Hand-over after the visit to a builder of small assembly machines.

They want 50 pneumatic grip-and-flip handling units a year. Today an operator takes a painted, thin-walled cover from one nest, turns it half round and sets it in the next.

The part weighs 0.3 kg and is 115 to 145 mm tall. The nests hold it by its sides with its mid-height always at one level, so top and bottom are free to be gripped. It turns 180 degrees about the line between the grip points, and nothing on it lies more than 25 mm from that line. The paint must not be marked, nor the part twisted.

- Travel: 90 mm forward and back, and 60 mm sideways, the pitch of the nests.
- Hold with at least 250 N at 6 bar. The supply can rise to 8 bar.
- One part every 5 s, two shifts, in a clean, dry hall.
- Both nests stand in one recess, 135 mm wide and centred on the pair. The gripped line is 60 mm inside it.
- Neighbouring stations leave 280 mm of width, sideways travel included. Length and height are free.
- 6 kg complete, so that one fitter can lift it in.
- It bolts onto a level post: two M6 threads 100 mm apart in the sideways direction, and two 5 mm dowels 136 mm apart on a parallel line 13 mm further forward, with the same middle.
- The machine has the valves, 4 mm hose, and 24 V PNP and analogue inputs. It must know the ends of every movement and whether a part is held.
- At an emergency stop the travels lose their air, but the part must not drop.
- Works cost: no more than 4,500 euros.

Our maker is a general engineering firm: sheet metal, welding, turning, 3D printing, milling, grinding and gear cutting in house or nearby, with foundries, moulders, extruders, hardeners and coaters on call.

## Design

## What the part and the recess ask for

There are four movements: forward, sideways, grip and half turn. Nothing lifts, so both tips must back away from the part before the head can leave. One fixed tip would scrape the paint on every stroke. Both jaws therefore move, 32 mm each. The tips stand 102 mm apart when closed and 166 mm when open, which leaves 10.5 mm above and below the tallest part.

Both tips must turn together. If only one were driven, the thin part would have to drag the other round.

I budget 5 kg for the head with its part, or 49 N. At full stroke the tip axis is 281 mm ahead of the module body, and that decides the guides.

## Which axis carries which

The sideways slide is at the bottom, the 90 mm stroke on top of it, and gripper and fingers at the front. In the slide the long table stands still and the short body travels. The same slide turned over would move its 238 mm length through 60 mm and sweep 298 mm, which is more than the 280 mm allowed. As chosen, the unit sweeps 249 mm.

For the stroke, two 12 mm shafts move with the head through four ball bushings in the body. A fixed rail on the 140 mm body would leave only 50 mm for its carriage beside the 90 mm of travel, while the bushings stand 112 mm apart between middles. With all 49 N taken at the tips, each shaft sees 49 × 281 / 2 = 6.9 Nm at the body's face, about 41 MPa. Even soft, 100Cr6 yields only above 350 MPa, so the bars hold. Their front ends, each held by one M5 screw, see 49 × 191 / 2 = 4.7 Nm; that joint still has to be worked out. Stiffness is the limit: I estimate about 1 mm of sag at full stroke. It repeats, so it can be set out at the nest.

The same weight tries to roll the cross slide about its rail: 49 N × 330 mm = 16 Nm. So it has a wide miniature rail and two carriages.

## Air force and stopping

- **Stroke:** a 20 mm piston gives 188 N out and 158 N back at 6 bar before friction; I count on 140 N. Bringing 5.8 kg to 0.4 m/s within 10 mm takes 46 N.
- **Cross:** a 16 mm piston gives 121 N and 90 N; I count on 82 N. Even 8.4 kg brought to 0.3 m/s within 10 mm takes only 38 N.

The dampers work mostly against the air. On the stroke, ½ × 5.8 × 0.4² + 251 × 0.015 = 4.2 J at 8 bar, so each end has an M14 hydraulic damper with 15 mm of travel. M8 dampers with 6 mm serve the cross slide, where 1.3 J arrive. Both types must be rated for this. Separate stop screws set the positions.

## Gripping far in front of the guides

The recess forces long fingers. The tip axis is 127 mm from the piston rods, so the 370 N of each jaw makes 47 Nm, and 63 Nm at 8 bar. Each jaw has a 32 mm piston on a 12 mm through rod and a 14 mm toothed guide rod. The piston area of 691 mm² gives 415 N at 6 bar before seal friction. A 20-tooth pinion between the toothed rods keeps the jaws centred on the part's fixed mid-height.

The jaws are 7075 aluminium, pressed 16 mm deep onto both rods, so that the moment should pass without play and the screws carry only pull. Guide friction takes about a quarter of the force, which leaves an estimated 280 N at the tips.

## Turning inside a 135 mm recess

With 60 mm of sideways travel, whatever enters the recess may be 75 mm wide. A rack cylinder across the tip, driving an 18-tooth spindle, needs 28.3 mm for its teeth, as much again for travel, 15 mm for two pistons and 8 mm for two caps: 80 mm. Fewer teeth would shorten it, but also cut the torque. So the cylinder lies at the finger's root, and three 25-tooth wheels carry the motion along the arm to 18 teeth on the spindle.

At 6 bar the 16 mm pistons give 121 N × 9 mm = 1.1 Nm, of which I count on 0.8 Nm a finger. The part needs at most 0.03 Nm to reach 450 degrees/s in 0.05 s; the rest covers seals, train and link. A cross pin in the spindle ends the turn against two screws, with air pressure holding the backlash to one side.

Open gears of 18 and 38 teeth join each spindle to a shaft 42 mm behind the tips. That shaft telescopes as the jaws open: a slotted shaft slides in a tube on a cross pin, and 18 mm stays engaged at full opening. The tube passes 33.5 mm from the tip axis, so a part of 25 mm radius clears it. The link gears are the widest things in the recess, at 60 mm. A clean hall allows them to run open, but not within reach: the machine must put a guard with an interlocked door round the unit and its travel.

The tips are acetal, to spare the paint.

## Milled, turned and bought

An extrusion die or casting pattern for the module body would be spread over 50 bodies a year, and the bores and end faces would still need machining. The cost aim settles it: bodies and most plates and covers are milled from 6061, and pistons, rods and closures turned from bar. Cutters then set the shapes: open pockets with round corners, and holes that can be reached from a face. Gears are hobbed in case-hardening steel and hardened. Cylinder bodies are anodised, bores included.

Rail, bushings, bearings, seals, dampers, stop screws, fittings and sensors are bought, because special ones would cost more at this number.

Mass also shapes the parts. The base, adapters and jaw plates are pocketed, and the gripper rods are hollow.

## Hoses, signals and the emergency stop

All air arrives by 4 mm hose. Throttles set the speeds of both travels. The stroke has no check valve: on a level post no weight drives the head forward, and a valve there would trap air at an emergency stop. Both travels need 5/3 valves that exhaust in their middle position, so that all four chambers empty through the throttles. The grip valve keeps its air, provided it holds its position without current. The turn's valve keeps its air too, so a half turn once begun runs on after a stop: may it, behind your guard?

If the supply itself failed, the jaws would lose their force. So a piloted check valve sits in the gripper's closing port and traps the air behind both pistons. A push-in tee, packed with the unit, feeds its pilot from the opening hose. Its own throttle sets how fast the jaws open; closing and turning need throttles at the machine's valves. Its hand vent frees the part, and must be used before anyone works on the jaws.

Nine sensors report: two for each travel, two for each finger, and one analogue sensor on the gripper that tells open, part held and shut empty. Their leads are delivered hanging free; the fitter ties them back from the recess, with slack for every movement.

## Building and servicing it

The cross slide is built first, from the table upward. The module body then gets its bushings, piston and cover, and the front plate goes in with its shafts. The gripper is built with both toothed rods timed alike before the jaws are pressed on. Each finger is finished on its jaw plate and bolted to its jaw; the link pin goes in last.

Dampers, stops, fingers and tips come off with screws. The gripper's rod seals do not: a jaw must be pressed off first. That is the price of seats without play.

## Check against the brief

- **Forward 90 mm, sideways 60 mm, half turn:** met, with 18.5 + 71.5 mm, 35 + 25 mm and 28.3 / 9 = 3.14 rad.
- **Part 115 to 145 mm tall, 25 mm radius:** met, with 102 to 166 mm between tips and 33.5 mm to the link.
- **0.3 kg part:** to be tested. With an estimated 4.7 kg head it uses up the 5 kg budget.
- **250 N at 6 bar:** to be tested; 280 N estimated.
- **8 bar:** not shown. Jaw seats and rods have to be worked out at 63 Nm, notches included, then tested.
- **5 s a part:** to be tested. The moves add up to about 2.2 s, with turn and sideways travel at the same time, before valve and damper delays.
- **Two shifts:** life to be tested, once fatigue of the gripper rods and the turn's undamped stops has been calculated.
- **Recess:** met, 120 of 135 mm swept and 67 mm deep before the jaw plates, against 60 mm, with leads tied back.
- **280 mm width:** met, 249 mm with the leads tied back.
- **6 kg:** missed. I estimate 8.1 kg, about a third more than one fitter was meant to lift. It parts at the adapters into two loads of under 5 kg each: would two lifts do?
- **No twist, no marks:** to be tested. Both spindles are geared together, but the link has some play; the angle it allows must be set against what the cover can bear.
- **Post:** open. The holes match your pattern, but both dowel holes are round; one must become a slot, or a small error in spacing will jam them.
- **Hose and signals:** met, with 4 mm fittings, eight PNP sensors and one analogue.
- **Travels without air at a stop:** met with 5/3 valves that exhaust in their middle position, as nothing in the unit holds that air back.
- **Part held at a stop:** met while the supply stands, with a grip valve as described. If the supply itself fails, the check valve in the closing port traps the gripper's air; how long it then holds has to be tested.
- **4,500 euros:** not costed. Milling from stock, bought guides and repeated parts are meant to serve it; prices for all pieces and assembly must be added up before release.

The guard is missed. Its walls and door depend on where the nests, the neighbouring stations and the operator stand, and have to be worked out with you on the machine's layout. The model that follows doesn't have it, and no unit may be released to run without it. The weight waits for your answer on the two lifts.

design.py (build123d, millimetres) builds the pieces and their assembly, and ends with product, the parts list, where each made piece names the folder of its shop programs. Its other words: bodies: what moves as one, the first standing still; joins: how the copies of a body hold; joints: a tree, each at 0 in the pose drawn; stops: copies that meet at the end of a range; couples: gears, screws, belts and cables; followers: pushed along until they touch; cables: drawn only; order: each copy with the way it comes from, and how far; show: about six seconds of the product at work; stands: false if it is held, hung or bolted down; mounted: what a wall, door or bench holds; part_of: the larger machine; yearly: how many are made in a year; spec: the ratings, loads, sizes and flows of such a product; drives: what moves each axis; tools: tool points with their payload; tolerances: datums, sizes and fits that matter, by piece. Part 1 of 4:

FILE: design.py
"""Pneumatic grip-and-flip handling unit: cross slide, 90 mm linear module, parallel gripper and two swivel fingers."""

import itertools
import math
from functools import cache
from typing import NamedTuple

from build123d import *


# ================================================================ sizes
RUN = 0.04  # comes off a shaft that runs or slips in its hole
H6 = 0.01  # comes off a shaft that runs in ball bushings
TIGHT = 0.03  # goes on a shaft that is pressed in
JAW_TIGHT, SOFT_TIGHT = 0.04, 0.08  # on a rod that is pressed into a jaw, and on a plastic shaft that is pressed in
LIGHT_SEAT, FIRM_SEAT = 0.005, 0.01  # k5 and m5, on a journal or a hardened pin
UNDERSIZE = 0.02  # of the stock reamer for a pin that only its fit holds
GLUE_GAP = 0.03
LEAD_IN = 0.4
DRILL_POINT = 140
BACKLASH = 0.06
PITCH = {2.5: 0.45, 3: 0.5, 4: 0.7, 5: 0.8, 6: 1, 8: 1.25}
CLEARANCE = {2.5: 2.9, 3: 3.4, 4: 4.5, 5: 5.5, 6: 6.6, 8: 9}
CLOSE_CLEARANCE = {5: 5.3, 6: 6.4, 8: 8.4}  # ISO 273 fine
COUNTERBORE = {2.5: 5, 3: 6, 4: 8, 5: 9.5, 6: 11}
STRETCH = 8  # a thread in a shaft's end begins so deep, so that its screw stretches and keeps its preload
DOWEL_SLOT_W, DOWEL_SLOT_DEPTH, DOWEL_SLACK = 4.02, 5.5, 0.5  # the second dowel of each pair stands in a slot
TRUE_POSITION = 0.02  # of seats that are reamed or bored in one clamping
SLEEVE_D, SLEEVE_L, SLEEVE_SEAT = 9, 4, 2.1
ROD_D, SEAL_W, SEAL_RIM, SEAL_LIP, SEAL_DEPTH = 8, 4, 3, 1.25, 5.5
RELIEF = 1  # a bore is this much wider where ports break in, so a piston seal passes them untouched
DRIVER_SLOT = 1.5
RAMP_ANGLE = 20  # an O-ring that has crossed a circlip groove is led back into its bore by a ramp
RAMP_L = round(LEAD_IN / math.tan(math.radians(RAMP_ANGLE)), 1)
CONE_L, CONE_DROP = 2, 1.2  # a seal slides onto its rod over this cone
ROD_NECK_L, ROD_FLATS, ROD_WASHER_T = 3, 6, 1  # a spanner holds a piston rod here while its nut is tightened
SLOT_MOUTH, SLOT_W, SLOT_LIP, SLOT_DEPTH = 5.2, 6.5, 1.5, 5.5  # T-slot for cylinder sensors
SLOT_SCREW_L = 5

# Linear module: x = 0 at the body's rear face, z = 0 at its underside
MODULE_HEIGHT = 183
BODY_L, BODY_W, BODY_H = 140, 60, 48
STROKE, STROKE_OUT, END_GAP = 90, 18.5, 0.5
FRAME_L, FRONT_T, REAR_T, PLATE_LIFT = 260, 12, 10, 2
FRONT_X = BODY_L + END_GAP + STROKE_OUT
REAR_X = FRONT_X + FRONT_T - FRAME_L
SHAFT_D, SHAFT_Y, SHAFT_Z, SHAFT_SEAT = 12, 18, 28, 1.5
FRONT_SCREW = 5  # the counterbore for a larger one would break into the flange's sleeve seat
BUSHING_D, BUSHING_L = 19, 28
MAIN_BORE, MAIN_Z, MAIN_FLOOR = 20, 15, 12
MAIN_PISTON_L, MAIN_ROD_L = 12, 109.5
SIDE_THREAD_Z, PIN_HOLE_X = BODY_H - 9.5, 61
GLAND_D, GLAND_L, GLAND_SUNK = 22, 10, 4
GRID, MOUNT_ROWS = 48, (25, 73, 83, 131)
PORT_X, PORT_Z = (15, 124), 15.5
RETURN_DAMPER, RETURN_STOP = (0, 39), (15, 7.5)  # y, z in the body
ADVANCE_DAMPER, ADVANCE_STOP = (-21, 14), (7, 23)  # y, z in the rear plate
DAMPER_L, DAMPER_STROKE, DAMPER_BUTTON = 73, 15, 2  # dampers and stops are set for the full stroke
DAMPER_LOCK, LOCK_SUNK = (6, 40.5), 3  # x, z of the two set screws, and how deep they sit when they pinch the damper
STOP_L, STOP_GRIP, HOLDER_L, SETTING = 51, 6.5, 16, 25  # each end of the stroke can be brought in by SETTING
STOP_HEX, STOP_HEX_L, STOP_SENSOR_L, SENSING_GAP = 10, 4, 30, 1.5
DAMPER_X, STOP_X, STRIKE_NOSE = 21, 11.5, 31  # where the two strike rods end when the module is home
STOP_PLATE_T, STOP_PLATE_W, STOP_PLATE_H, STOP_PLATE_Z = 6, 22, 16, 22.5
STOP_PLATE_SCREW = (-6, 3.8)  # y, and z each way
FLANGE_LOW_Z, FLANGE_HIGH_Z, FLANGE_M5_Y, FLANGE_PIN_Y = 20, 36.5, 15, 9
THROTTLE_ARM, THROTTLE_HIGH, VALVE_ARM, VALVE_HIGH, TEE_L, TEE_BRANCH, COLLAR_L = 19, 10, 14, 22, 22, 11, 3.5
NEEDLE_HIGH, VALVE_WEB = 10, 11.5

# Cross slide: x = 0 on its middle, z = 0 under its table
SLIDE_X, SLIDE_H = 92, 42
CROSS_NEAR, CROSS_FAR = 35, 25  # travel each way
SPACER_L, SPACER_T, SPACER_SINK = 142, 14, 7
BASE_X, BASE_Y, BASE_T = (-30, 66), (-96, 64), 12
BASE_SCREW_X, BASE_SCREW_Y = 21, (-36, 12)
BASE_FLOOR, BASE_POCKETS = 4, [((-25, 36), (-91, -45)), ((-25, 36), (21, 59)), ((-13, 13), (-41, 17)), ((29, 61), (-41, 17))]
TABLE_W, TABLE_T, TABLE_Y = 60, 9, (-132, 79)
NECK_W, NECK_END, HEEL_L, HEEL_H = 38, -95, 12, 18
RAIL_W, RAIL_H, RAIL_L, RAIL_Y, RAIL_SUNK, RAIL_PITCH = 18, 7, 170, -16, 2, 30  # MGW9
CAR_W, CAR_L, CAR_H, CAR_Y, CAR_HOLES = 30, 50.7, 12, 25.5, (11.5, 12)  # MGW9H
END_H, END_T, ANCHOR_H, ANCHOR_T = 40, 10, 38, 8
END_SCREWS = [(-9, 14), (9, 14), (-15, 4), (15, 4)]
ANCHOR_SCREW_X = (-24, -14, 14, 24)
SLIDE_W, SLIDE_L, SLIDE_Y, SLIDE_SKIRT = 46, 102, -11, 19
CROSS_BORE, CROSS_Z, CROSS_PISTON_L, CROSS_ROD_L, CROSS_PORT_Y = 16, 30, 12.5, 90, 43
SLIDE_TOP = SLIDE_H - CROSS_Z
CHANNEL_Z = TABLE_T - RAIL_SUNK + CAR_H - CROSS_Z
LID_T, LID_SPIGOT, EAR_X, EAR_Z = 8, 3, 33.5, (-16, -3)
RAIL_GAP, RAIL_NOTCH = 1, (11, 14)  # the covers pass over the rail in a notch: its gap, and half its width at roof and mouth
RAIL_NOTCH_Z = TABLE_T - RAIL_SUNK + RAIL_H + RAIL_GAP - CROSS_Z
LID_SCREWS = [(-10, 8), (10, 8), (-15, -8), (15, -8)]
CROSS_STOP = (27.5, -10)
BUFFER_L, BUFFER_STROKE = 40, 6
SPACER_SCREW, SPACER_PIN_Y = (17, 15), -5
FACE_SEAL_D, FACE_SEAL_DEPTH = 19.6, 0.8  # for an O-ring 17 x 1
CROSS_MAGNET = (12, 5)
CROSS_SENSOR_Y, CROSS_SENSOR_L = (34, 25), 16  # from the middle, each toward its own end
CROSS_SLOT_Z, CROSS_SLOT, CROSS_WINDOW = -4.5, (-30, 43), (-30, -12)  # a sensor goes in at the window

# Head: x = 0 at the gripper's back, z = 0 at the height of the guide shafts
ADAPTER_T, ADAPTER_H, ADAPTER_W = 16, 80, (82, 92)
ADAPTER_SCREW, ADAPTER_BEVEL = (28, 33), 5
ADAPTER_POCKET, ADAPTER_WINDOW, ADAPTER_FLOOR = [(76, 52), (41, 74)], [(62, 52), (44, 74)], 5
ADAPTER_PINS = [(36, 33), (-36, -33)]
GRIP_X, GRIP_Y, GRIP_Z, GRIP_EDGE = 62, 84, 98, 1.5
GRIP_SCREW = (37.5, 18)
JAW_T, JAW_GAP, JAW_STROKE = 20.5, 20.5, 32
JAW_SEAT, ROD_END_D = 16, 11
JAW_POCKET, JAW_FLOOR = [(3, -10), (31, -10), (31, -28), (59, -28), (59, 3), (36, 3), (36, 28), (3, 28)], 3
FLANK_POCKET, FLANK_POCKET_DEPTH = ((42.5, 59), (-45, 45)), 15.5
JAW_Z = GRIP_Z / 2 + JAW_GAP
GRIP_BORE, GRIP_PISTON_L, GRIP_ROD_D, PISTON_AT = 32, 14, 12, (20, 21)
RACK_D, RACK_AT, ROD_TAIL = 14, (49, 16), 83
RACK_GAPS = 14  # no more than the stroke needs, so the teeth stay between the bushes
RACK_BUSH_L, WIPER_W = 8, 3
CLOSURE_D, CLOSURE_L, CLOSURE_BOSS, CLOSURE_SUNK = 34, 9, 12, 4
BUSH_L = 10
PISTON_TOP = GRIP_Z / 2 - CLOSURE_SUNK - CLOSURE_L - CLOSURE_BOSS - JAW_STROKE
OPEN_X, CLOSE_X, GALLERY_Z, DIRECT_Z = 7, 28.5, 30, 26
PINION_TEETH, PINION_W = 20, 10
PLUG_D, PLUG_T, PLUG_SUNK = 25, 5, 1.2
GRIP_MAGNET = (22, 30, 3)  # a ring: bore, outside, height
GRIP_SLOT_X, GRIP_SENSOR_L = 37.5, 37
PLATE_Z, PLATE_T, PLATE_X = JAW_Z + JAW_T, 19, (1, 80)
LUG_X, LUG_Y, LUG_CORNER = 37, -70, 3
PLATE_SCREW_X, PLATE_SCREW_Y, PLATE_PIN = (9, 33), 34, (21, 35)
PLATE_POCKET, PLATE_FLOOR = ((4, 59), (-27, 27)), 2.5  # toward the jaw; the heads of the rod screws stand in it
PLATE_RECESS, PLATE_RECESS_DEPTH = ((44, 71), (-19, 19)), 7  # under the finger
SUPPORT_D, SUPPORT_AT, WASHER_T = 12, (17, -59), 1.6
SUPPORT_L = PLATE_Z - WASHER_T

# Swivel finger: the origin is the middle of its cylinder
FINGER_X, FINGER_H, BLOCK_W, BLOCK_L, BLOCK_BEVEL = 58, 36, 34, 104, 7
FINGER_Z = PLATE_Z + PLATE_T + FINGER_H / 2
ARM_W, ARM_END, ARM_CORNER, ARM_ROOT_R = 34, 104, 8, 6.5
REBATE_X, REBATE_Y, REBATE_DEPTH = (18, 71), 12, 8
NOTCH_W, NOTCH_DEPTH, SWIVEL_PORT_Y = 13, 4.5, 46
SWIVEL_BORE, SWIVEL_RACK_D, SWIVEL_RACK_L, RACK_LINE = 16, 14, 49, 5
SWIVEL_MAGNET, MAGNET_X, MAGNET_DECK, MAGNET_DECK_L = (5, 3), 0.4, 3.5, 20  # the magnet stands free on a flat of the rack
SWIVEL_GAPS = range(-6, 7)
BACK_POCKET, BACK_POCKET_DEPTH = ((-29, 29), (-14.5, 14.5)), 6.5
ROOF_POCKET, ROOF_T = (10, 17), 3  # between the wheels' bearings
DOG_D, DOG_L, DOG_REACH, DOG_Z = 4, 12, 10.5, 6.5  # a cross pin in the spindle, which ends the flip on two screws
FLIP_STOP_X, FLIP_STOP_L, FLIP_STOP_SUNK, OVERTRAVEL = 8, 16, 4, 0.5
WHEEL_TEETH, SPINDLE_TEETH, WHEEL_W = 25, 18, 5  # module 1
WHEEL_X = [RACK_LINE + WHEEL_TEETH * (k + 0.5) for k in range(3)]
SPINDLE_X = WHEEL_X[-1] + (WHEEL_TEETH + SPINDLE_TEETH) / 2
FLIP = 180
SWIVEL_STROKE = math.radians(FLIP) * SPINDLE_TEETH / 2
CASE_TOP, COVER_T, COVER_X, COVER_W, COVER_R = 6, 8, (2, 102), 31, 15
COVER_Z = COVER_T - FINGER_H / 2
COVER_SCREW_X, COVER_SCREW_Y = (30, 55, 80), 12
COVER_SLEEVE_D, COVER_PLAY = 4, 0.1  # two centring sleeves hold the cover's bearing seats in line with the housing's
FINGER_SCREW, FINGER_PIN_Y = (12, 34), 24
CAP_D, CAP_H, CAP_T, CAP_SPIGOT, CAP_SCREW = 32, 25, 4, 5, (11, 5.5)
POST_X, POST_W, POST_L, POST_H, FOOT_L, FOOT_H, POST_SCREW = 6.5, 15, 38, 13, 52, 4, (3.5, 22.5)
HORN_W, HORN_H = 6, 23
SENSOR_X, SENSOR_Y, SENSOR_REACH = 2.5, 14.5, 7  # the sensors reach into the housing, over the magnet
CLIP_AT, CLIP_SIZE, CLIP_SHIFT = (72.5, -11), (7, 14, 7), 3
CAM_D, CAM_HUB, CAM_H, CAM_STEP = 24, 3, 10, (3, 3)
SPINDLE_D, HUB_D, BEARING_OUT = 10, 13, 16
SPINDLE_TIP, SPINDLE_CAM, SPINDLE_FLAT = 48, 24, 2
CAM_FLAT, CAM_FLAT_L = 1, 5  # the cam's set screw bears on this flat of the spindle
SHIM_T = 0.2  # on both shoulders of the spindle, picked so that it has no end play
OPEN_MODULE, TIP_TEETH, LINK_TEETH = 1.5, 18, 38
TIP_GEAR_HUB, TIP_GEAR_W, LINK_GEAR_W = 4, 16, 12
TIP_HUB_D, TIP_NOSE_D, TIP_NOSE_L = 16, 12.5, 0.6  # only the hub's nose touches the bearing, on its inner ring
TIP_Z = BEARING_OUT + TIP_GEAR_HUB + TIP_GEAR_W
TIP_SCREW_Z, TIP_SLOT, BLOCK_TIP, BLOCK_TIP_EDGE = 5, (3, 2), (22, 22, 36), 1
TIP_DOWEL_D, TIP_DOWEL_R, TIP_DOWEL_TURN, TIP_DOWEL_GRIP = 2, 9, 140, 5  # the gear drives the tip by this dowel, which stands under a tooth
TIP_DOWEL_AT = polar(TIP_DOWEL_R, TIP_DOWEL_TURN)
INSERT_D, INSERT_L, TIP_SCREW_L = 4, 5, 8  # a brass insert carries the thread for the tip's set screw
KEY_W, KEY_L, KEY_SUNK, KEYWAY_TO = 3, 8, 1.8, 6.4  # DIN 6885 on a 10 mm shaft
TIP_KEY_Z = TIP_Z - TIP_GEAR_W / 2
LINK_X = FINGER_X + SPINDLE_X - OPEN_MODULE * (TIP_TEETH + LINK_TEETH) / 2
LINK_D, TUBE_D, TUBE_END, LINK_PIN_Z, LINK_END, LINK_PIN_D = 12, 17, 70, 62, 12, 5
BRACKET_T, BRACKET_R, BRACKET_ROOT, BRACKET_HALF = 10, 12, 63, 18
BRACKET_SCREW, BRACKET_PIN = (69, 6), (68, 13.5)
LINK_BUSH_D, LINK_FLANGE, END_PLAY = 16, 2, 0.1
LINK_SLIDE = 0.08  # comes off the shaft in the tube, and leaves room for its hard coat
LINK_PLAY = 0.16 + SOFT_TIGHT  # in the bushes, which close as they are pressed in, so the link turns freely when the clamped jaws spread
LINK_GEAR_Z = PLATE_Z + LINK_FLANGE + END_PLAY
LINK_SEAT_L = LINK_GEAR_W - 0.5
LINK_WASHER_D, LINK_WASHER_T = 16, 4  # stiff enough to bridge the gear's bore
LINK_TOP = LINK_GEAR_Z + LINK_SEAT_L
JOURNAL_L = BRACKET_T + LINK_FLANGE + 2 * END_PLAY
GEAR_RECESS = (16.5, 49, 10.3)  # inner and outer diameter, depth
LEAD_D, HOSE_D, PLUG_L, COUPLING_D, TAG_L, TIE_W, TIE_GAP = 3, 4, 34, 9.5, 20, 2.5, 10

WAY = {"+X": (1, 0, 0), "-X": (-1, 0, 0), "+Y": (0, 1, 0), "-Y": (0, -1, 0), "+Z": (0, 0, 1), "-Z": (0, 0, -1)}
UP, DOWN = (Align.CENTER, Align.CENTER, Align.MIN), (Align.CENTER, Align.CENTER, Align.MAX)
SIDES = (1, -1)  # upper, lower


# ================================================================ features
class Step(NamedTuple):
    """One diameter of a hole; its depth counts from the mouth."""

    kind: str
    d: float
    depth: float
    through: bool = False
    pitch: float = 0
    width: float = 0
    ramp: bool = False


class Holes(NamedTuple):
    """Like holes: the way their mouths look, the mouths' middles, and the steps from the mouth inward."""

    face: str
    at: list
    steps: list


class Round(NamedTuple):
    """One length of a turned piece; a thread runs in from the free end, and edge is the chamfer there. A cone runs from d up to the diameter to."""

    d: float
    length: float
    thread: float = 0
    edge: float = LEAD_IN
    to: float = 0


def drilled(d, depth, through=False):
    return [Step("drill", d, depth, through)]


def reamed(d, depth, through=False):
    return [Step("ream", d, depth, through)]


def tapped(d, depth, through=False, pitch=0):
    return [Step("tap", d, depth, through, pitch or PITCH[d])]


def sunk(d, depth):
    return [Step("sink", d, depth)]


def seat(d, depth):
    return [Step("seat", d, depth)]


def grooved(d, depth, width, ramp=False):
    return [Step("groove", d, depth, width=width, ramp=ramp)]


def shaft_thread(size, length):
    return sunk(CLOSE_CLEARANCE[size], STRETCH) + tapped(size, STRETCH + length)


def relieved(bore, depth):
    """The wider end of a cylinder, and the cone that leads a seal from it into the bore."""
    return seat(bore + RELIEF, depth) + [Step("cone", bore + 2 * LEAD_IN, depth + LEAD_IN)]


def seal_groove(rod):
    """A rod seal lies behind a lip, which holds it against the air."""
    outside = rod + 2 * SEAL_RIM
    return sunk(outside - 2 * SEAL_LIP, SEAL_DEPTH) + grooved(outside, SEAL_DEPTH, SEAL_W)


def cleared(size, thickness):
    return drilled(CLEARANCE[size], thickness, True)


def counterbored(size, depth, thickness):
    return sunk(COUNTERBORE[size], depth) + cleared(size, thickness)


def countersunk(size, thickness):
    return [Step("cone", 2.24 * size, (2.24 * size - CLEARANCE[size]) / 2)] + cleared(size, thickness)  # ISO 10642


def both(size):
    return (-size, size)


def grid(*axes):
    """Every point that these x, y and z give; each is one size or several."""
    return list(itertools.product(*(a if isinstance(a, (tuple, list)) else [a] for a in axes)))


def core(step):
    """Diameter and depth of the drill that opens a step."""
    if step.kind == "tap":
        return round(step.d - step.pitch + 0.01, 1), step.depth + (0 if step.through else 2 * step.pitch)
    if step.kind == "ream":
        return step.d - 0.2, step.depth + (0 if step.through else 1)
    return step.d, step.depth


def point_length(d):
    return d / 2 / math.tan(math.radians(DRILL_POINT / 2))


def half_section(points):
    with BuildSketch(Plane.XZ) as section:
        Polygon(*[p for p, _ in itertools.groupby(points)], align=None)
    return section.sketch


def hole_profile(steps):
    """Radius and height round a hole whose mouth lies at z = 0."""
    bores = [s for s in steps if s.kind != "groove"]
    points, top = [(0, 0)], 0
    for step in bores:
        r = step.d / 2
        lead = LEAD_IN * (top == 0 and step.kind in ("seat", "ream"))
        points += [(r + lead, -top), (r, -top - lead)]
        for ring in steps:
            if ring.kind == "groove" and top < ring.depth <= step.depth:
                near = ring.width - ring.depth
                points += [(r, near), (ring.d / 2, near), (ring.d / 2, -ring.depth), (r + LEAD_IN * ring.ramp, -ring.depth), (r, -ring.depth - RAMP_L * ring.ramp)]
        points.append((round(r - (step.depth - top) * (step.kind == "cone"), 6), -step.depth))
        top = step.depth
    if step.through or step.kind in ("seat", "sink", "cone"):
        return points + [(0, -top)]
    d, depth = core(step)
    return points + [(d / 2, -top), (d / 2, -depth), (0, -depth - point_length(d))]


def facing(face, point):
    return Plane(point, z_dir=WAY[face]).location


def mouths(row, depth=0):
    """A place in each hole of a row, so deep, with z pointing out."""
    return [facing(row.face, p) * Pos(0, 0, -depth) for p in row.at]


def floors(row):
    """A place on the floor of each counterbore or seat of a row."""
    return mouths(row, row.steps[0].depth)


def drill(table):
    """Cuts a table of holes from the part that is being built."""
    for row in table.values():
        tool = Solid.revolve(half_section(hole_profile(row.steps)).face(), 360, Axis.Z)
        with Locations(*mouths(row)):
            add(tool, mode=Mode.SUBTRACT)


def length_of(rounds):
    return sum(r.length for r in rounds)


def end_chamfer(end):
    return 0.7 if end.thread else end.edge


def turned(rounds):
    """Half section of a turned piece that stands on z = 0, chamfered at both ends."""
    points, z = [], 0
    for part in rounds:
        points += [(part.d / 2, z), ((part.to or part.d) / 2, z + part.length)]
        z += part.length
    (r0, _), (r1, _), c0, c1 = points[0], points[-1], end_chamfer(rounds[0]), end_chamfer(rounds[-1])
    return half_section([(0, 0), (r0 - c0, 0), (r0, c0), *points[1:-1], (r1, z - c1), (r1 - c1, z), (0, z)])


def sealed(bore, before, after, cord=2, play=0.1):
    """Two lands with an O-ring groove between them; the ring is squeezed by a fifth."""
    return [Round(bore - play, before), Round(bore - 1.6 * cord, GROOVE_W[cord]), Round(bore - play, after)]


GROOVE_W = {1.5: 2, 2: 2.6}


def seal_height(rounds, k):
    """The middle of the O-ring groove, which is the k-th length."""
    return length_of(rounds[:k]) + rounds[k].length / 2


def seal_cone(start, end):
    return Round(start, CONE_L, edge=0, to=end)


def piston_rod(pressed, length, stud, thread):
    """Seat in the piston, seal track, cone, neck and M5 stud; length runs from the piston to the plate, over a washer on the shoulder."""
    neck = ROD_D - CONE_DROP
    track = Round(ROD_D - RUN, length - CONE_L - ROD_NECK_L - ROD_WASHER_T)
    return [Round(6 + TIGHT, pressed), track, seal_cone(track.d, neck), Round(neck, ROD_NECK_L), Round(5, stud + ROD_WASHER_T, thread=thread)]


@cache
def gear_outline(module, teeth):
    """Involute spur gear of 20 degrees, with a tooth on +x."""
    pitch_r, pressure = module * teeth / 2, math.radians(20)
    base_r, tip_r, root_r = pitch_r * math.cos(pressure), pitch_r + module, pitch_r - 1.25 * module

    def flank(r, way, middle=0):
        roll = math.acos(min(base_r / r, 1))
        half = (math.pi * module / 2 - BACKLASH) / (2 * pitch_r) + math.tan(pressure) - pressure - math.tan(roll) + roll
        return r * math.cos(middle + way * half), r * math.sin(middle + way * half)

    with BuildLine() as tooth:
        for way in (-1, 1):
            Line(flank(root_r, way), flank(base_r, way))
            ThreePointArc(*(flank(r, way) for r in (base_r, (base_r + tip_r) / 2, tip_r)))
        RadiusArc(flank(tip_r, -1), flank(tip_r, 1), -tip_r)
        RadiusArc(flank(root_r, 1), flank(root_r, -1, 2 * math.pi / teeth), -root_r)
    with BuildSketch() as outline:
        make_face([edge.rotate(Axis.Z, 360 * k / teeth) for k in range(teeth) for edge in tooth.edges()])
    return outline.sketch


def rack_gaps(line, middles):
    """Tooth gaps of module 1 along z, open toward +x, with the pitch line at x = line."""
    half = [(math.pi / 2 + BACKLASH) / 2 + h * math.tan(math.radians(20)) for h in (-1.25, 1.25)]
    with BuildSketch(Plane.XZ) as gaps:
        with Locations(*[(line, z) for z in middles]):
            Polygon((-1.25, -half[0]), (1.25, -half[1]), (1.25, half[1]), (-1.25, half[0]), align=None)
    return gaps.sketch


def panel(xs, ys, radius=0, plane=Plane.XY):
    """A rectangle between two x and two y of a plane."""
    with BuildSketch(plane) as sketch:
        with Locations((sum(xs) / 2, sum(ys) / 2)):
            Rectangle(abs(xs[1] - xs[0]), abs(ys[1] - ys[0]))
        if radius:
            fillet(sketch.vertices(), radius)
    return sketch.sketch


def cross_slot(width, across):
    return panel(both(width / 2), both(across))


def long_hole(span, width, plane):
    """A slot along x of a plane, with the middles of its round ends at span."""
    with BuildSketch(plane) as slot:
        with Locations((sum(span) / 2, 0)):
            SlotCenterToCenter(span[1] - span[0], width)
    return slot.sketch


def sensor_slot(plane, span):
    """Cuts a T-slot along x of a plane that lies on a face of the part that is being built."""
    extrude(long_hole(span, SLOT_MOUTH, plane), -SLOT_DEPTH, mode=Mode.SUBTRACT)
    extrude(long_hole(span, SLOT_W, plane.offset(-SLOT_LIP)), SLOT_LIP - SLOT_DEPTH, mode=Mode.SUBTRACT)


def slot_plane(face, dowels):
    """Lies on the mouth of the second of two dowels, with x toward the first."""
    return Plane(dowels[1], x_dir=Vector(dowels[0]) - Vector(dowels[1]), z_dir=WAY[face])


def dowel_slot_outline(plane):
    return long_hole(both(DOWEL_SLACK), DOWEL_SLOT_W, plane)


def dowel_slot(plane):
    """Cuts a chamfered slot for a dowel from the part that is being built."""
    extrude(dowel_slot_outline(plane), -DOWEL_SLOT_DEPTH, mode=Mode.SUBTRACT)
    extrude(long_hole(both(DOWEL_SLACK), DOWEL_SLOT_W + 2 * LEAD_IN, -plane), LEAD_IN, taper=45, mode=Mode.SUBTRACT)


def symmetric(half):
    """An outline from its +x half."""
    return half + [(-x, y) for x, y in reversed(half)]


def spigot(bore):
    with BuildSketch() as sketch:
        Circle((bore + RELIEF - RUN) / 2)
    return sketch.sketch


def bevel_drop(length):
    return length * math.tan(math.radians(30))


CENTRING = seat(SLEEVE_D, SLEEVE_SEAT)
AIR_PORT = tapped(5, 6.5)  # M5 pneumatic port

# ================================================================ cross slide
BASE_PINS = grid(both(BASE_SCREW_X), sum(BASE_SCREW_Y) / 2, 0)
BASE_PLATE_HOLES = {
    "table screws": Holes("-Z", grid(both(BASE_SCREW_X), BASE_SCREW_Y, -BASE_T), counterbored(5, 5.5, BASE_T)),
    "table dowels": Holes("+Z", BASE_PINS, reamed(4, 5)),
    "frame screws": Holes("+Z", grid(44, (-66, 34), 0), cleared(6, BASE_T)),
    "frame dowels": Holes("+Z", grid(57, (-84, 52), 0), reamed(5, BASE_T, True)),
}


def base_outline():
    return panel(BASE_X, BASE_Y, 10)


def base_pockets():
    return [panel(xs, ys, 7) for xs, ys in BASE_POCKETS]


def make_base_plate():
    with BuildPart() as plate:
        extrude(base_outline(), -BASE_T)
        for pocket in base_pockets():
            extrude(Pos(0, 0, -BASE_T) * pocket, BASE_T - BASE_FLOOR, mode=Mode.SUBTRACT)
        drill(BASE_PLATE_HOLES)
    return plate.part


RAIL_HOLE_Y = [RAIL_PITCH * (k - 2.5) for k in range(6)]
TABLE_SLOT = slot_plane("-Z", BASE_PINS)
SLIDE_TABLE_HOLES = {
    "rail screws": Holes("+Z", grid(0, [RAIL_Y + y for y in RAIL_HOLE_Y], TABLE_T - RAIL_SUNK), tapped(3, TABLE_T - RAIL_SUNK, True)),
    "base screws": Holes("-Z", grid(both(BASE_SCREW_X), BASE_SCREW_Y, 0), tapped(5, TABLE_T, True)),
    "base dowel": Holes("-Z", BASE_PINS[:1], reamed(4, 5.5)),
    "end plate screws": Holes("-Y", [(x, TABLE_Y[0], z) for x, z in END_SCREWS], tapped(3, 7)),
    "anchor screws": Holes("+Y", grid(ANCHOR_SCREW_X, TABLE_Y[1], TABLE_T / 2), tapped(4, 10)),
}


def table_outline():
    with BuildSketch() as outline:
        Polygon(*symmetric([(NECK_W / 2, TABLE_Y[0]), (NECK_W / 2, NECK_END), (TABLE_W / 2, NECK_END), (TABLE_W / 2, TABLE_Y[1])]), align=None)
        fillet([v for v in outline.vertices() if abs(v.Y - NECK_END) < 1 and abs(v.X) < NECK_W / 2 + 1], 4.5)
    return outline.sketch


def rail_groove():
    return panel(both(RAIL_W / 2 + RUN), (RAIL_Y - RAIL_L / 2 - 6, TABLE_Y[1] + 6), 4.5)


def make_slide_table():
    with BuildPart() as table:
        extrude(table_outline(), TABLE_T)
        extrude(panel(both(NECK_W / 2), (TABLE_Y[0], TABLE_Y[0] + HEEL_L)), HEEL_H)
        extrude(Pos(0, 0, TABLE_T) * rail_groove(), -RAIL_SUNK, mode=Mode.SUBTRACT)
        drill(SLIDE_TABLE_HOLES)
        dowel_slot(TABLE_SLOT)
    return table.part


END_PLATE_HOLES = {
    "screws": Holes("-Y", [(x, -END_T, z) for x, z in END_SCREWS], counterbored(3, 3.2, END_T)),
    "outer flange threads": Holes("-Y", grid(both(GRID / 2), -END_T, (8, 32)), seat(7, 1.6) + tapped(4, END_T, True)),
    "inner flange threads": Holes("-Y", grid(both(15), -END_T, END_H / 2), seat(5, 1.6) + tapped(3, END_T, True)),
    "flange dowel": Holes("-Y", grid(0, -END_T, END_H / 2), reamed(3, 5)),
}


def end_plate_outline():
    return panel(both(TABLE_W / 2), (0, END_H), 1, Plane.XZ)


def make_slide_end_plate():
    with BuildPart() as plate:
        extrude(end_plate_outline(), END_T)
        drill(END_PLATE_HOLES)
    return plate.part


ANCHOR_PLATE_HOLES = {
    "screws": Holes("+Y", grid(ANCHOR_SCREW_X, ANCHOR_T, TABLE_T / 2), cleared(4, ANCHOR_T)),
    "piston rod": Holes("+Y", grid(0, ANCHOR_T, CROSS_Z), cleared(5, ANCHOR_T)),
}


def anchor_outline():
    with BuildSketch(Plane.XZ) as outline:
        Polygon(*symmetric([(TABLE_W / 2, 0), (TABLE_W / 2, ANCHOR_H - 13), (10, ANCHOR_H)]), align=None)
    return outline.sketch


def make_slide_anchor_plate():
    with BuildPart() as plate:
        extrude(anchor_outline(), -ANCHOR_T)
        drill(ANCHOR_PLATE_HOLES)
    return plate.part


CAR_SCREW_Y = [c + h for c in both(CAR_Y) for h in both(CAR_HOLES[1])]
FACE_SEAL = sunk(FACE_SEAL_D, FACE_SEAL_DEPTH)
CROSS_PORT = AIR_PORT + drilled(2.5, SLIDE_W / 2 - 5)
SLIDE_FLANKS = [Plane((side * SLIDE_W / 2, 0, CROSS_SLOT_Z), x_dir=(0, -side, 0), z_dir=(side, 0, 0)) for side in SIDES]
CROSS_BORE_END = FACE_SEAL + relieved(CROSS_BORE, 10)
SLIDE_BODY_HOLES = {
    "cylinder": Holes("-Y", grid(0, -SLIDE_L / 2, 0), CROSS_BORE_END + reamed(CROSS_BORE, SLIDE_L, True)),
    "rear end of the cylinder": Holes("+Y", grid(0, SLIDE_L / 2, 0), CROSS_BORE_END),
    "front cover screws": Holes("-Y", [(x, -SLIDE_L / 2, z) for x, z in LID_SCREWS], tapped(3, 6.5)),
    "rear cover screws": Holes("+Y", [(x, SLIDE_L / 2, z) for x, z in LID_SCREWS], tapped(3, 6.5)),
    "carriage screws": Holes("+Z", grid(both(CAR_HOLES[0]), CAR_SCREW_Y, SLIDE_TOP), counterbored(3, 5.8, SLIDE_TOP - CHANNEL_Z)),
    "plate screws": Holes("+Z", grid(both(SPACER_SCREW[0]), [y - SLIDE_Y for y in both(SPACER_SCREW[1])], SLIDE_TOP), tapped(5, 9.5)),
    "plate dowels": Holes("+Z", grid(both(SPACER_SCREW[0]), SPACER_PIN_Y - SLIDE_Y, SLIDE_TOP), reamed(4, 5)),
    "front air port": Holes("-X", grid(-SLIDE_W / 2, -CROSS_PORT_Y, 0), CROSS_PORT),
    "rear air port": Holes("+X", grid(SLIDE_W / 2, CROSS_PORT_Y, 0), CROSS_PORT),
}


def carriage_channel():
    return panel(both(CAR_W / 2 + 0.5), both(SLIDE_L / 2 + 8), 7)


def sensor_window(flank):
    return long_hole(CROSS_WINDOW, SLOT_W + 0.5, flank)


def make_slide_body():
    with BuildPart() as body:
        extrude(panel(both(SLIDE_W / 2), (-SLIDE_SKIRT, SLIDE_TOP), plane=Plane.XZ), SLIDE_L / 2, both=True)
        extrude(Pos(0, 0, CHANNEL_Z) * carriage_channel(), -SLIDE_SKIRT, mode=Mode.SUBTRACT)
        for flank in SLIDE_FLANKS:
            sensor_slot(flank, CROSS_SLOT)
            extrude(sensor_window(flank), -SLOT_DEPTH, mode=Mode.SUBTRACT)
        drill(SLIDE_BODY_HOLES)
    return body.part


FRONT_LID_HOLES = {
    "screws": Holes("+Z", [(x, y, LID_T) for x, y in LID_SCREWS], counterbored(3, 3.2, LID_T)),
    "stop screw": Holes("+Z", grid(*CROSS_STOP, LID_T), tapped(8, LID_T, True)),
    "damper": Holes("+Z", grid(-CROSS_STOP[0], CROSS_STOP[1], LID_T), tapped(8, LID_T, True, pitch=1)),
}
REAR_LID_HOLES = FRONT_LID_HOLES | {"piston rod": Holes("+Z", grid(0, 0, LID_T), seal_groove(ROD_D) + drilled(ROD_D + 0.3, LID_T + LID_SPIGOT, True))}


def lid_outline():
    notch = [(RAIL_NOTCH[0], RAIL_NOTCH_Z), (RAIL_NOTCH[1], EAR_Z[0])]
    with BuildSketch() as outline:
        Polygon(*symmetric([*notch, (EAR_X, EAR_Z[0]), (EAR_X, EAR_Z[1]), (SLIDE_W / 2, EAR_Z[1]), (SLIDE_W / 2, SLIDE_TOP)]), align=None)
        fillet([v for v in outline.vertices() if v.Y < 0], 4.5)
    return outline.sketch


def slide_cover(holes):
    with BuildPart() as cover:
        extrude(lid_outline(), LID_T)
        extrude(spigot(CROSS_BORE), -LID_SPIGOT)
        chamfer(cover.edges().sort_by(Axis.Z)[0], LEAD_IN)
        drill(holes)
    return cover.part


def make_slide_front_cover():
    return slide_cover(FRONT_LID_HOLES)


def make_slide_rear_cover():
    return slide_cover(REAR_LID_HOLES)


def turned_part(rounds, holes=None):
    with BuildPart() as piece:
        revolve(turned(rounds), Axis.Z)
        drill(holes or {})
    return piece.part


def slotted_part(rounds):
    """A turned piece with a screwdriver slot in its top."""
    with BuildPart() as piece:
        revolve(turned(rounds), Axis.Z)
        extrude(Pos(0, 0, length_of(rounds)) * cross_slot(DRIVER_SLOT, rounds[-1].d), -DRIVER_SLOT, mode=Mode.SUBTRACT)
    return piece.part


def flatted_rod(rounds):
    """A piston rod with two spanner flats on its neck."""
    with BuildPart() as rod:
        revolve(turned(rounds), Axis.Z)
        with Locations(*grid(both((ROD_FLATS + ROD_D) / 2), 0, length_of(rounds[:-2]))):
            Box(ROD_D, ROD_D, ROD_NECK_L, align=UP, mode=Mode.SUBTRACT)
    return rod.part


def top_hole(rounds, steps):
    return Holes("+Z", grid(0, 0, length_of(rounds)), steps)


def foot_hole(steps):
    return Holes("-Z", grid(0, 0, 0), steps)


CROSS_PISTON = sealed(CROSS_BORE, 6.4, 3.5)
CROSS_PISTON_HOLES = {"rod seat": top_hole(CROSS_PISTON, reamed(6, CROSS_PISTON_L, True)), "magnet": foot_hole(sunk(CROSS_MAGNET[0] + 0.1, CROSS_MAGNET[1]))}
CROSS_ROD = piston_rod(7, CROSS_ROD_L, 16.5, 12)


def make_cross_piston():
    return turned_part(CROSS_PISTON, CROSS_PISTON_HOLES)


def make_cross_piston_rod():
    return flatted_rod(CROSS_ROD)


MODULE_SCREWS = grid((MOUNT_ROWS[0], MOUNT_ROWS[-1]), both(GRID / 2))
SPACER_DOWELS = grid([SLIDE_X + x for x in both(SPACER_SCREW[0])], SPACER_PIN_Y, -SPACER_T)
SPACER_SLOT = slot_plane("-Z", SPACER_DOWELS)
INTERMEDIATE_PLATE_HOLES = {
    "module screws": Holes("-Z", [(x, y, -SPACER_T) for x, y in MODULE_SCREWS], sunk(14.5, SPACER_SINK) + cleared(6, SPACER_T)),
    "sleeve seats": Holes("+Z", [(x, y, 0) for x, y in MODULE_SCREWS[::3]], CENTRING),
    "slide screws": Holes("+Z", grid([SLIDE_X + x for x in both(SPACER_SCREW[0])], both(SPACER_SCREW[1]), 0), counterbored(5, 6, SPACER_T)),
    "slide dowel": Holes("-Z", SPACER_DOWELS[:1], reamed(4, 5.5)),
}
SPACER_POCKET_DEPTH = 11


def spacer_outline():
    return panel([BODY_L / 2 + x for x in both(SPACER_L / 2)], both(BODY_W / 2))


def spacer_pockets():
    return [panel(xs, both(y), 7) for xs, y in (((2, 31), 14), ((34, 67), 26), ((83, 101), 24), ((117, 138), 14))]


def make_intermediate_plate():
    with BuildPart() as plate:
        extrude(spacer_outline(), -SPACER_T)
        for pocket in spacer_pockets():
            extrude(pocket, -SPACER_POCKET_DEPTH, mode=Mode.SUBTRACT)
        drill(INTERMEDIATE_PLATE_HOLES)
        dowel_slot(SPACER_SLOT)
    return plate.part


# ================================================================ linear module
SHAFT_WAY = seat(BUSHING_D, BUSHING_L) + drilled(SHAFT_D + 1, BODY_L / 2 + 1)
STRIKE_WAY = 99
GLAND_SEAT = seat(GLAND_D, GLAND_SUNK + GLAND_L) + grooved(GLAND_D + 1, GLAND_SUNK, 1.1, ramp=True)  # DIN 472
MODULE_BODY_HOLES = {
    "cylinder": Holes("+X", grid(BODY_L, 0, MAIN_Z), GLAND_SEAT + relieved(MAIN_BORE, BODY_L - PORT_X[1] + 2) + reamed(MAIN_BORE, BODY_L - MAIN_FLOOR - 1)),
    "front bushings": Holes("+X", grid(BODY_L, both(SHAFT_Y), SHAFT_Z), SHAFT_WAY),
    "rear bushings": Holes("-X", grid(0, both(SHAFT_Y), SHAFT_Z), SHAFT_WAY),
    "strike rod ways": Holes("+X", [(BODY_L, *RETURN_DAMPER), (BODY_L, *RETURN_STOP)], drilled(ROD_D + 0.5, STRIKE_WAY)),
    "damper": Holes("-X", grid(0, *RETURN_DAMPER), tapped(14, DAMPER_X + SETTING, pitch=1)),
    "stop screw": Holes("-X", grid(0, *RETURN_STOP), tapped(8, STOP_X + SETTING + 1.5, pitch=1) + drilled(7, BODY_L - STRIKE_WAY + 1)),
    "stop plate screws": Holes("-X", grid(0, STOP_PLATE_SCREW[0], [STOP_PLATE_Z + z for z in both(STOP_PLATE_SCREW[1])]), tapped(3, 5.5)),
    "mounting threads": Holes("-Z", grid(MOUNT_ROWS, both(GRID / 2), 0), CENTRING + tapped(6, 14)),
    "far pin hole": Holes("+Y", grid(PIN_HOLE_X, BODY_W / 2, SIDE_THREAD_Z), drilled(2.5, 3)),
    "air ports": Holes("+Y", grid(PORT_X, BODY_W / 2, PORT_Z), AIR_PORT + drilled(2.5, 23)),
}
for flank, face, y in (("near", "-Y", -BODY_W / 2), ("far", "+Y", BODY_W / 2)):
    MODULE_BODY_HOLES |= {
        f"{flank} side thread": Holes(face, grid(BODY_L / 2, y, SIDE_THREAD_Z), CENTRING + tapped(5, 10)),
        f"{flank} damper lock": Holes(face, grid(DAMPER_LOCK[0], y, DAMPER_LOCK[1]), tapped(4, 26)),
    }


def make_module_body():
    with BuildPart() as body:
        Box(BODY_L, BODY_W, BODY_H, align=(Align.MIN, Align.CENTER, Align.MIN))
        chamfer(body.edges().filter_by(Axis.X), LEAD_IN)
        drill(MODULE_BODY_HOLES)
    return body.part


FRONT_PLATE_HOLES = {
    "shaft screws": Holes("+X", grid(FRONT_T, both(SHAFT_Y), SHAFT_Z), counterbored(FRONT_SCREW, 5.5, FRONT_T)),
    "shaft seats": Holes("-X", grid(0, both(SHAFT_Y), SHAFT_Z), seat(SHAFT_D, SHAFT_SEAT)),
    "piston rod": Holes("+X", grid(FRONT_T, 0, MAIN_Z), sunk(13, 7.5) + cleared(5, FRONT_T)),
    "strike rods": Holes("-X", [(0, *RETURN_DAMPER), (0, *RETURN_STOP)], tapped(6, FRONT_T, True)),
    "flange M6": Holes("+X", grid(FRONT_T, both(GRID / 2), FLANGE_LOW_Z), CENTRING + tapped(6, FRONT_T, True)),
    "flange M5": Holes("+X", grid(FRONT_T, both(FLANGE_M5_Y), FLANGE_HIGH_Z), tapped(5, FRONT_T, True)),
    "flange dowels": Holes("+X", grid(FRONT_T, both(FLANGE_PIN_Y), FLANGE_HIGH_Z), reamed(4, 3.1)),
    "edge M6": Holes("+Z", grid(FRONT_T / 2, both(GRID / 2), BODY_H), CENTRING + tapped(6, 13)),
    "edge M5": Holes("+Z", grid(FRONT_T / 2, both(FLANGE_M5_Y), BODY_H), tapped(5, 5.5)),
    "edge dowels": Holes("+Z", grid(FRONT_T / 2, both(FLANGE_PIN_Y), BODY_H), reamed(4, 3.1)),
}


def frame_plate_outline():
    return panel(both(BODY_W / 2), (PLATE_LIFT, BODY_H), plane=Plane.YZ)


def make_front_plate():
    with BuildPart() as plate:
        extrude(frame_plate_outline(), FRONT_T)
        drill(FRONT_PLATE_HOLES)
    return plate.part


REAR_PLATE_HOLES = {
    "shaft screws": Holes("-X", grid(0, both(SHAFT_Y), SHAFT_Z), countersunk(6, REAR_T)),
    "shaft seats": Holes("+X", grid(REAR_T, both(SHAFT_Y), SHAFT_Z), seat(SHAFT_D, SHAFT_SEAT)),
    "damper way": Holes("+X", grid(REAR_T, *RETURN_DAMPER), drilled(15, REAR_T, True)),
    "damper": Holes("-X", grid(0, *ADVANCE_DAMPER), tapped(14, REAR_T, True, pitch=1)),
    "stop screw": Holes("-X", grid(0, *ADVANCE_STOP), tapped(8, REAR_T, True, pitch=1)),
    "edge M6": Holes("+Z", grid(REAR_T / 2, both(GRID / 2), BODY_H), tapped(6, 13)),
}


def stop_notch():
    return panel((RETURN_STOP[0] - 7, BODY_W / 2 + 5), (-6, RETURN_STOP[1] + 7), 3.5, Plane.YZ)


def make_rear_plate():
    with BuildPart() as plate:
        extrude(frame_plate_outline(), REAR_T)
        extrude(stop_notch(), REAR_T, mode=Mode.SUBTRACT)
        drill(REAR_PLATE_HOLES)
    return plate.part


STOP_PLATE_HOLES = {"screws": Holes("-X", grid(-STOP_PLATE_T, STOP_PLATE_SCREW[0], both(STOP_PLATE_SCREW[1])), countersunk(3, STOP_PLATE_T))}


def stop_plate_outline():
    return panel(both(STOP_PLATE_W / 2), both(STOP_PLATE_H / 2), 2, Plane.YZ)


def make_stop_plate():
    with BuildPart() as plate:
        extrude(stop_plate_outline(), -STOP_PLATE_T)
        drill(STOP_PLATE_HOLES)
    return plate.part


GUIDE_SHAFT = [Round(SHAFT_D - H6, FRAME_L - FRONT_T - REAR_T + 2 * SHAFT_SEAT)]
GUIDE_SHAFT_HOLES = {"front thread": top_hole(GUIDE_SHAFT, shaft_thread(FRONT_SCREW, 14)), "rear thread": foot_hole(tapped(6, 14))}
MAIN_PISTON = sealed(MAIN_BORE, 4.7, 4.7)
MAIN_PISTON_HOLES = {"rod seat": top_hole(MAIN_PISTON, reamed(6, MAIN_PISTON_L, True))}
MAIN_ROD = piston_rod(MAIN_PISTON_L, MAIN_ROD_L, FRONT_T - 0.2, 9)
GLAND = [land._replace(edge=0.2) for land in sealed(GLAND_D, 2, GLAND_L - 4, cord=1.5, play=RUN)]
GLAND_HOLES = {"piston rod": top_hole(GLAND, seal_groove(ROD_D) + drilled(ROD_D + 0.3, GLAND_L, True))}
STRIKE_STUD = [Round(4.5, 2), Round(6, FRONT_T - 2.2, thread=FRONT_T - 2.2)]
DAMPER_ROD, STOP_ROD = ([Round(6, STRIKE_NOSE), Round(ROD_D, BODY_L + END_GAP - x - STRIKE_NOSE), *STRIKE_STUD] for x in (DAMPER_X, STOP_X))


def make_guide_shaft():
    return turned_part(GUIDE_SHAFT, GUIDE_SHAFT_HOLES)


def make_main_piston():
    return turned_part(MAIN_PISTON, MAIN_PISTON_HOLES)


def make_main_piston_rod():
    return flatted_rod(MAIN_ROD)


def make_cylinder_cover():
    return turned_part(GLAND, GLAND_HOLES)


def make_damper_rod():
    return slotted_part(DAMPER_ROD)


def make_stop_rod():
    return slotted_part(STOP_ROD)


# ================================================================ adapter and gripper
ADAPTER_SCREWS = (both(ADAPTER_SCREW[0]), both(ADAPTER_SCREW[1]))
GRIP_SCREWS = (both(GRIP_SCREW[0]), both(GRIP_SCREW[1]))
ADAPTER_DOWELS, GRIPPER_DOWELS = [(0, y, z) for y, z in ADAPTER_PINS], grid(ADAPTER_T, GRIP_SCREWS[0], 0)
GRIPPER_ADAPTER_SLOTS = [slot_plane("-X", ADAPTER_DOWELS), slot_plane("+X", GRIPPER_DOWELS)]
MODULE_ADAPTER_HOLES = {
    "flange M6": Holes("+X", grid(ADAPTER_FLOOR, both(GRID / 2), FLANGE_LOW_Z - SHAFT_Z), cleared(6, ADAPTER_FLOOR)),
    "flange M5": Holes("+X", grid(ADAPTER_FLOOR, both(FLANGE_M5_Y), FLANGE_HIGH_Z - SHAFT_Z), cleared(5, ADAPTER_FLOOR)),
    "sleeve seats": Holes("-X", grid(0, both(GRID / 2), FLANGE_LOW_Z - SHAFT_Z), CENTRING),
    "way to the rod nut": Holes("-X", grid(0, 0, FLANGE_LOW_Z - SHAFT_Z), drilled(24, ADAPTER_FLOOR, True)),
    "screws": Holes("-X", grid(0, *ADAPTER_SCREWS), counterbored(6, 6.5, ADAPTER_T)),
    "dowels": Holes("+X", [(ADAPTER_T, y, z) for y, z in ADAPTER_PINS], reamed(4, 5)),
}
GRIPPER_ADAPTER_HOLES = {
    "adapter threads": Holes("-X", grid(0, *ADAPTER_SCREWS), tapped(6, ADAPTER_T, True)),
    "adapter dowel": Holes("-X", ADAPTER_DOWELS[:1], reamed(4, 5.5)),
    "screws": Holes("-X", grid(0, *GRIP_SCREWS), counterbored(5, 7, ADAPTER_T)),
    "gripper dowel": Holes("+X", GRIPPER_DOWELS[:1], reamed(4, 5.5)),
}


def adapter_outline(width):
    return panel(both(width / 2), both(ADAPTER_H / 2), 1, Plane.YZ)


def adapter_pocket(sizes):
    with BuildSketch(Plane.YZ) as pocket:
        for size in sizes:
            Rectangle(*size)
        fillet(pocket.vertices(), 4.4)
    return pocket.sketch


def make_module_adapter():
    with BuildPart() as plate:
        extrude(adapter_outline(ADAPTER_W[0]), ADAPTER_T)
        extrude(Pos(ADAPTER_FLOOR, 0, 0) * adapter_pocket(ADAPTER_POCKET), ADAPTER_T, mode=Mode.SUBTRACT)
        drill(MODULE_ADAPTER_HOLES)
    return plate.part


def make_gripper_adapter():
    half = ADAPTER_W[1] / 2
    with BuildPart() as plate:
        with BuildSketch():
            Polygon((0, 0), (ADAPTER_T, 0), (ADAPTER_T, half), (ADAPTER_BEVEL, half), (0, half - bevel_drop(ADAPTER_BEVEL)), align=None)
            mirror(about=Plane.XZ)
        extrude(amount=ADAPTER_H / 2, both=True)
        extrude(adapter_pocket(ADAPTER_WINDOW), ADAPTER_T, mode=Mode.SUBTRACT)
        drill(GRIPPER_ADAPTER_HOLES)
        for plane in GRIPPER_ADAPTER_SLOTS:
            dowel_slot(plane)
    return plate.part


# Each gallery joins one end of a bore to the other end of its neighbour, so the pistons move opposite ways.
CROSS_DRILLING = AIR_PORT + drilled(3.8, GRIP_Y / 2 + 1)
PINION_FLOOR = RACK_AT[0] - PINION_W / 2 - 0.2

GRIPPER_FLANK = Plane((GRIP_SLOT_X, GRIP_Y / 2, 0), x_dir=(0, 0, -1), z_dir=(0, 1, 0))
GRIP_SLOT = both(GRIP_Z / 2 + SLOT_W)
GRIPPER_HOUSING_HOLES = {
    "air ports": Holes("+Y", [(OPEN_X, GRIP_Y / 2, GALLERY_Z), (CLOSE_X, GRIP_Y / 2, -GALLERY_Z)], CROSS_DRILLING),
    "cross drillings": Holes("-Y", [(OPEN_X, -GRIP_Y / 2, -GALLERY_Z), (CLOSE_X, -GRIP_Y / 2, DIRECT_Z)], CROSS_DRILLING),
    "direct port": Holes("-Y", grid(CLOSE_X, -GRIP_Y / 2, -DIRECT_Z), AIR_PORT + drilled(4.2, 14)),
    "near side threads": Holes("-Y", grid(39, -GRIP_Y / 2, both(20.5)), seat(10, 3) + tapped(6, 11)),
    "corner hollow": Holes("-Z", grid(53, -33, -GRIP_Z / 2), drilled(12, GRIP_Z - 5)),
    "middle hollow": Holes("-Z", grid(54, 0, -GRIP_Z / 2), drilled(10, 32)),
    "mounting threads": Holes("-X", grid(0, *GRIP_SCREWS), tapped(5, 8.3)),
    "dowels": Holes("-X", grid(0, GRIP_SCREWS[0], 0), reamed(4, 5)),
    "pinion room": Holes("+X", grid(GRIP_X, 0, 0), seat(PLUG_D, PLUG_SUNK + PLUG_T) + sunk(PINION_TEETH + 3.5, GRIP_X - PINION_FLOOR) + reamed(6, 26)),
}
for end, face, z in (("upper", "+Z", GRIP_Z / 2), ("lower", "-Z", -GRIP_Z / 2)):
    closure = seat(CLOSURE_D, CLOSURE_SUNK + CLOSURE_L) + grooved(CLOSURE_D + 1.7, CLOSURE_SUNK, 1.6, ramp=True)  # DIN 472
    closure += relieved(GRIP_BORE, GRIP_Z / 2 - DIRECT_Z + 2.5)
    guide = seat(RACK_D + 2 * SEAL_RIM, WIPER_W) + seat(RACK_D + 2, WIPER_W + RACK_BUSH_L) + drilled(RACK_D + 1, GRIP_Z - WIPER_W - RACK_BUSH_L, True) * (z > 0)
    GRIPPER_HOUSING_HOLES |= {
        f"{end} cylinders": Holes(face, grid(PISTON_AT[0], both(PISTON_AT[1]), z), closure + reamed(GRIP_BORE, GRIP_Z, True) * (z > 0)),
        f"{end} rack guides": Holes(face, grid(RACK_AT[0], both(RACK_AT[1]), z), guide),
        f"{end} galleries": Holes(face, grid((OPEN_X, CLOSE_X), 0, z), AIR_PORT + drilled(4.2, GRIP_Z / 2 + 0.3)),
    }


def gripper_outline():
    with BuildSketch() as outline:
        Rectangle(GRIP_X, GRIP_Y, align=(Align.MIN, Align.CENTER))
        chamfer(outline.vertices(), GRIP_EDGE)
    return outline.sketch


def flank_pocket():
    return panel(*FLANK_POCKET, 6.5, Plane.XZ)


def make_gripper_housing():
    with BuildPart() as housing:
        extrude(Pos(0, 0, -GRIP_Z / 2) * gripper_outline(), GRIP_Z)
        chamfer(housing.edges().filter_by(Plane.XY), GRIP_EDGE)
        extrude(Pos(0, GRIP_Y / 2, 0) * flank_pocket(), FLANK_POCKET_DEPTH, mode=Mode.SUBTRACT)
        sensor_slot(GRIPPER_FLANK, GRIP_SLOT)
        drill(GRIPPER_HOUSING_HOLES)
    return housing.part


OWN_PISTON, OWN_RACK = (PISTON_AT[0], -PISTON_AT[1]), RACK_AT
JAW_DOWELS = grid(PLATE_PIN[0], both(PLATE_PIN[1]), JAW_T)
JAW_SLOT = slot_plane("+Z", JAW_DOWELS)
# The jaw is pressed cold onto both greased rods while they stand on their tails. Its seats carry the finger's moment without play; the screws carry the pull.
JAW_HOLES = {
    "piston rod seat": Holes("-Z", grid(*OWN_PISTON, 0), seat(ROD_END_D, JAW_SEAT)),
    "rack seat": Holes("-Z", grid(*OWN_RACK, 0), seat(RACK_D, JAW_SEAT)),
    "piston rod screw": Holes("+Z", grid(*OWN_PISTON, JAW_T), cleared(6, JAW_T - JAW_SEAT)),
    "rack screw": Holes("+Z", grid(*OWN_RACK, JAW_T), cleared(8, JAW_T - JAW_SEAT)),
    "hollows": Holes("+Z", [(45, -35, JAW_T), (53, 34, JAW_T)], sunk(10, JAW_T - JAW_FLOOR)),
    "way for the other tail rod": Holes("-Z", grid(*PISTON_AT, 0), drilled(GRIP_ROD_D + 1, JAW_T, True)),
    "way for the other rack": Holes("-Z", grid(RACK_AT[0], -RACK_AT[1], 0), drilled(RACK_D + 1, JAW_T, True)),
    "plate threads": Holes("+Z", grid(PLATE_SCREW_X, both(PLATE_SCREW_Y), JAW_T), tapped(6, 12)),
    "dowel": Holes("+Z", JAW_DOWELS[:1], reamed(4, 5.5)),
    "flag threads": Holes("-Y", grid(56.5, -GRIP_Y / 2, (4.5, 15.5)), tapped(4, 7)),
}


def jaw_pocket():
    with BuildSketch() as pocket:
        Polygon(*JAW_POCKET, align=None)
        fillet(pocket.vertices(), 4.5)
    return pocket.sketch


def make_jaw():
    with BuildPart() as jaw:
        extrude(gripper_outline(), JAW_T)
        chamfer(jaw.edges().filter_by(Plane.XY), GRIP_EDGE)
        extrude(Pos(0, 0, JAW_FLOOR) * jaw_pocket(), JAW_T, mode=Mode.SUBTRACT)
        drill(JAW_HOLES)
        dowel_slot(JAW_SLOT)
    return jaw.part


RACK_ROD = [seal_cone(RACK_D - CONE_DROP, RACK_D - RUN), Round(RACK_D - RUN, ROD_TAIL + JAW_Z - CONE_L), Round(RACK_D + JAW_TIGHT, JAW_SEAT, edge=0.6)]
RACK_ROD_HOLES = {"jaw thread": top_hole(RACK_ROD, shaft_thread(8, 15) + drilled(6.8, 78)), "hollow": foot_hole(sunk(10.5, 42) + drilled(6.8, 78))}
RACK_ROD_LINE = RACK_AT[1] - PINION_TEETH / 2
RACK_ROD_GAPS = [ROD_TAIL - JAW_STROKE / 2 + (k - (RACK_GAPS - 1) / 2) * math.pi for k in range(RACK_GAPS)]
PINION_TURN = math.degrees((RACK_ROD_GAPS[-1] - ROD_TAIL) / (PINION_TEETH / 2))  # puts a tooth in each rack's gap
# One rod runs through both bushes. The piston is pressed on, and the gripping force pushes it against a circlip.
PISTON_GROOVE, PISTON_CLIP_T = Round(11.5, 1.1), 1  # DIN 471
TAIL_L = ROD_TAIL + PISTON_TOP - GRIP_PISTON_L
GRIP_ROD = [
    seal_cone(GRIP_ROD_D - CONE_DROP, GRIP_ROD_D - RUN), Round(GRIP_ROD_D - RUN, TAIL_L - CONE_L - PISTON_GROOVE.length), PISTON_GROOVE,
    Round(GRIP_ROD_D + TIGHT, GRIP_PISTON_L), Round(GRIP_ROD_D - RUN, JAW_Z - PISTON_TOP - CONE_L),
    seal_cone(GRIP_ROD_D - RUN, ROD_END_D + JAW_TIGHT), Round(ROD_END_D + JAW_TIGHT, JAW_SEAT),
]
GRIP_ROD_HOLES = {"jaw thread": top_hole(GRIP_ROD, shaft_thread(6, 15) + drilled(5, 56)), "hollow": foot_hole(drilled(8.5, TAIL_L - 8))}
GRIP_PISTON = [*sealed(GRIP_BORE, 4, 4), Round(GRIP_MAGNET[0] - 0.1, GRIP_MAGNET[2] + 0.4, edge=0.2)]
GRIP_PISTON_HOLES = {"rod seat": top_hole(GRIP_PISTON, reamed(GRIP_ROD_D, GRIP_PISTON_L, True))}
CLOSURE = [Round(18, CLOSURE_BOSS)] + sealed(CLOSURE_D, 3, CLOSURE_L - 5, cord=1.5, play=RUN)
CLOSURE_HOLES = {"rod guide": top_hole(CLOSURE, seal_groove(GRIP_ROD_D) + seat(GRIP_ROD_D + 2, SEAL_DEPTH + BUSH_L) + drilled(GRIP_ROD_D + 0.5, length_of(CLOSURE), True))}
PINION_HOLES = {"bearing seat": Holes("+Z", grid(0, 0, PINION_W), reamed(10, PINION_W, True))}
PINION_COVER = [Round(14, 1.6), Round(PLUG_D + TIGHT + 0.01, PLUG_T)]
PINION_COVER_HOLES = {"puller thread": top_hole(PINION_COVER, tapped(4, PLUG_T, True))}
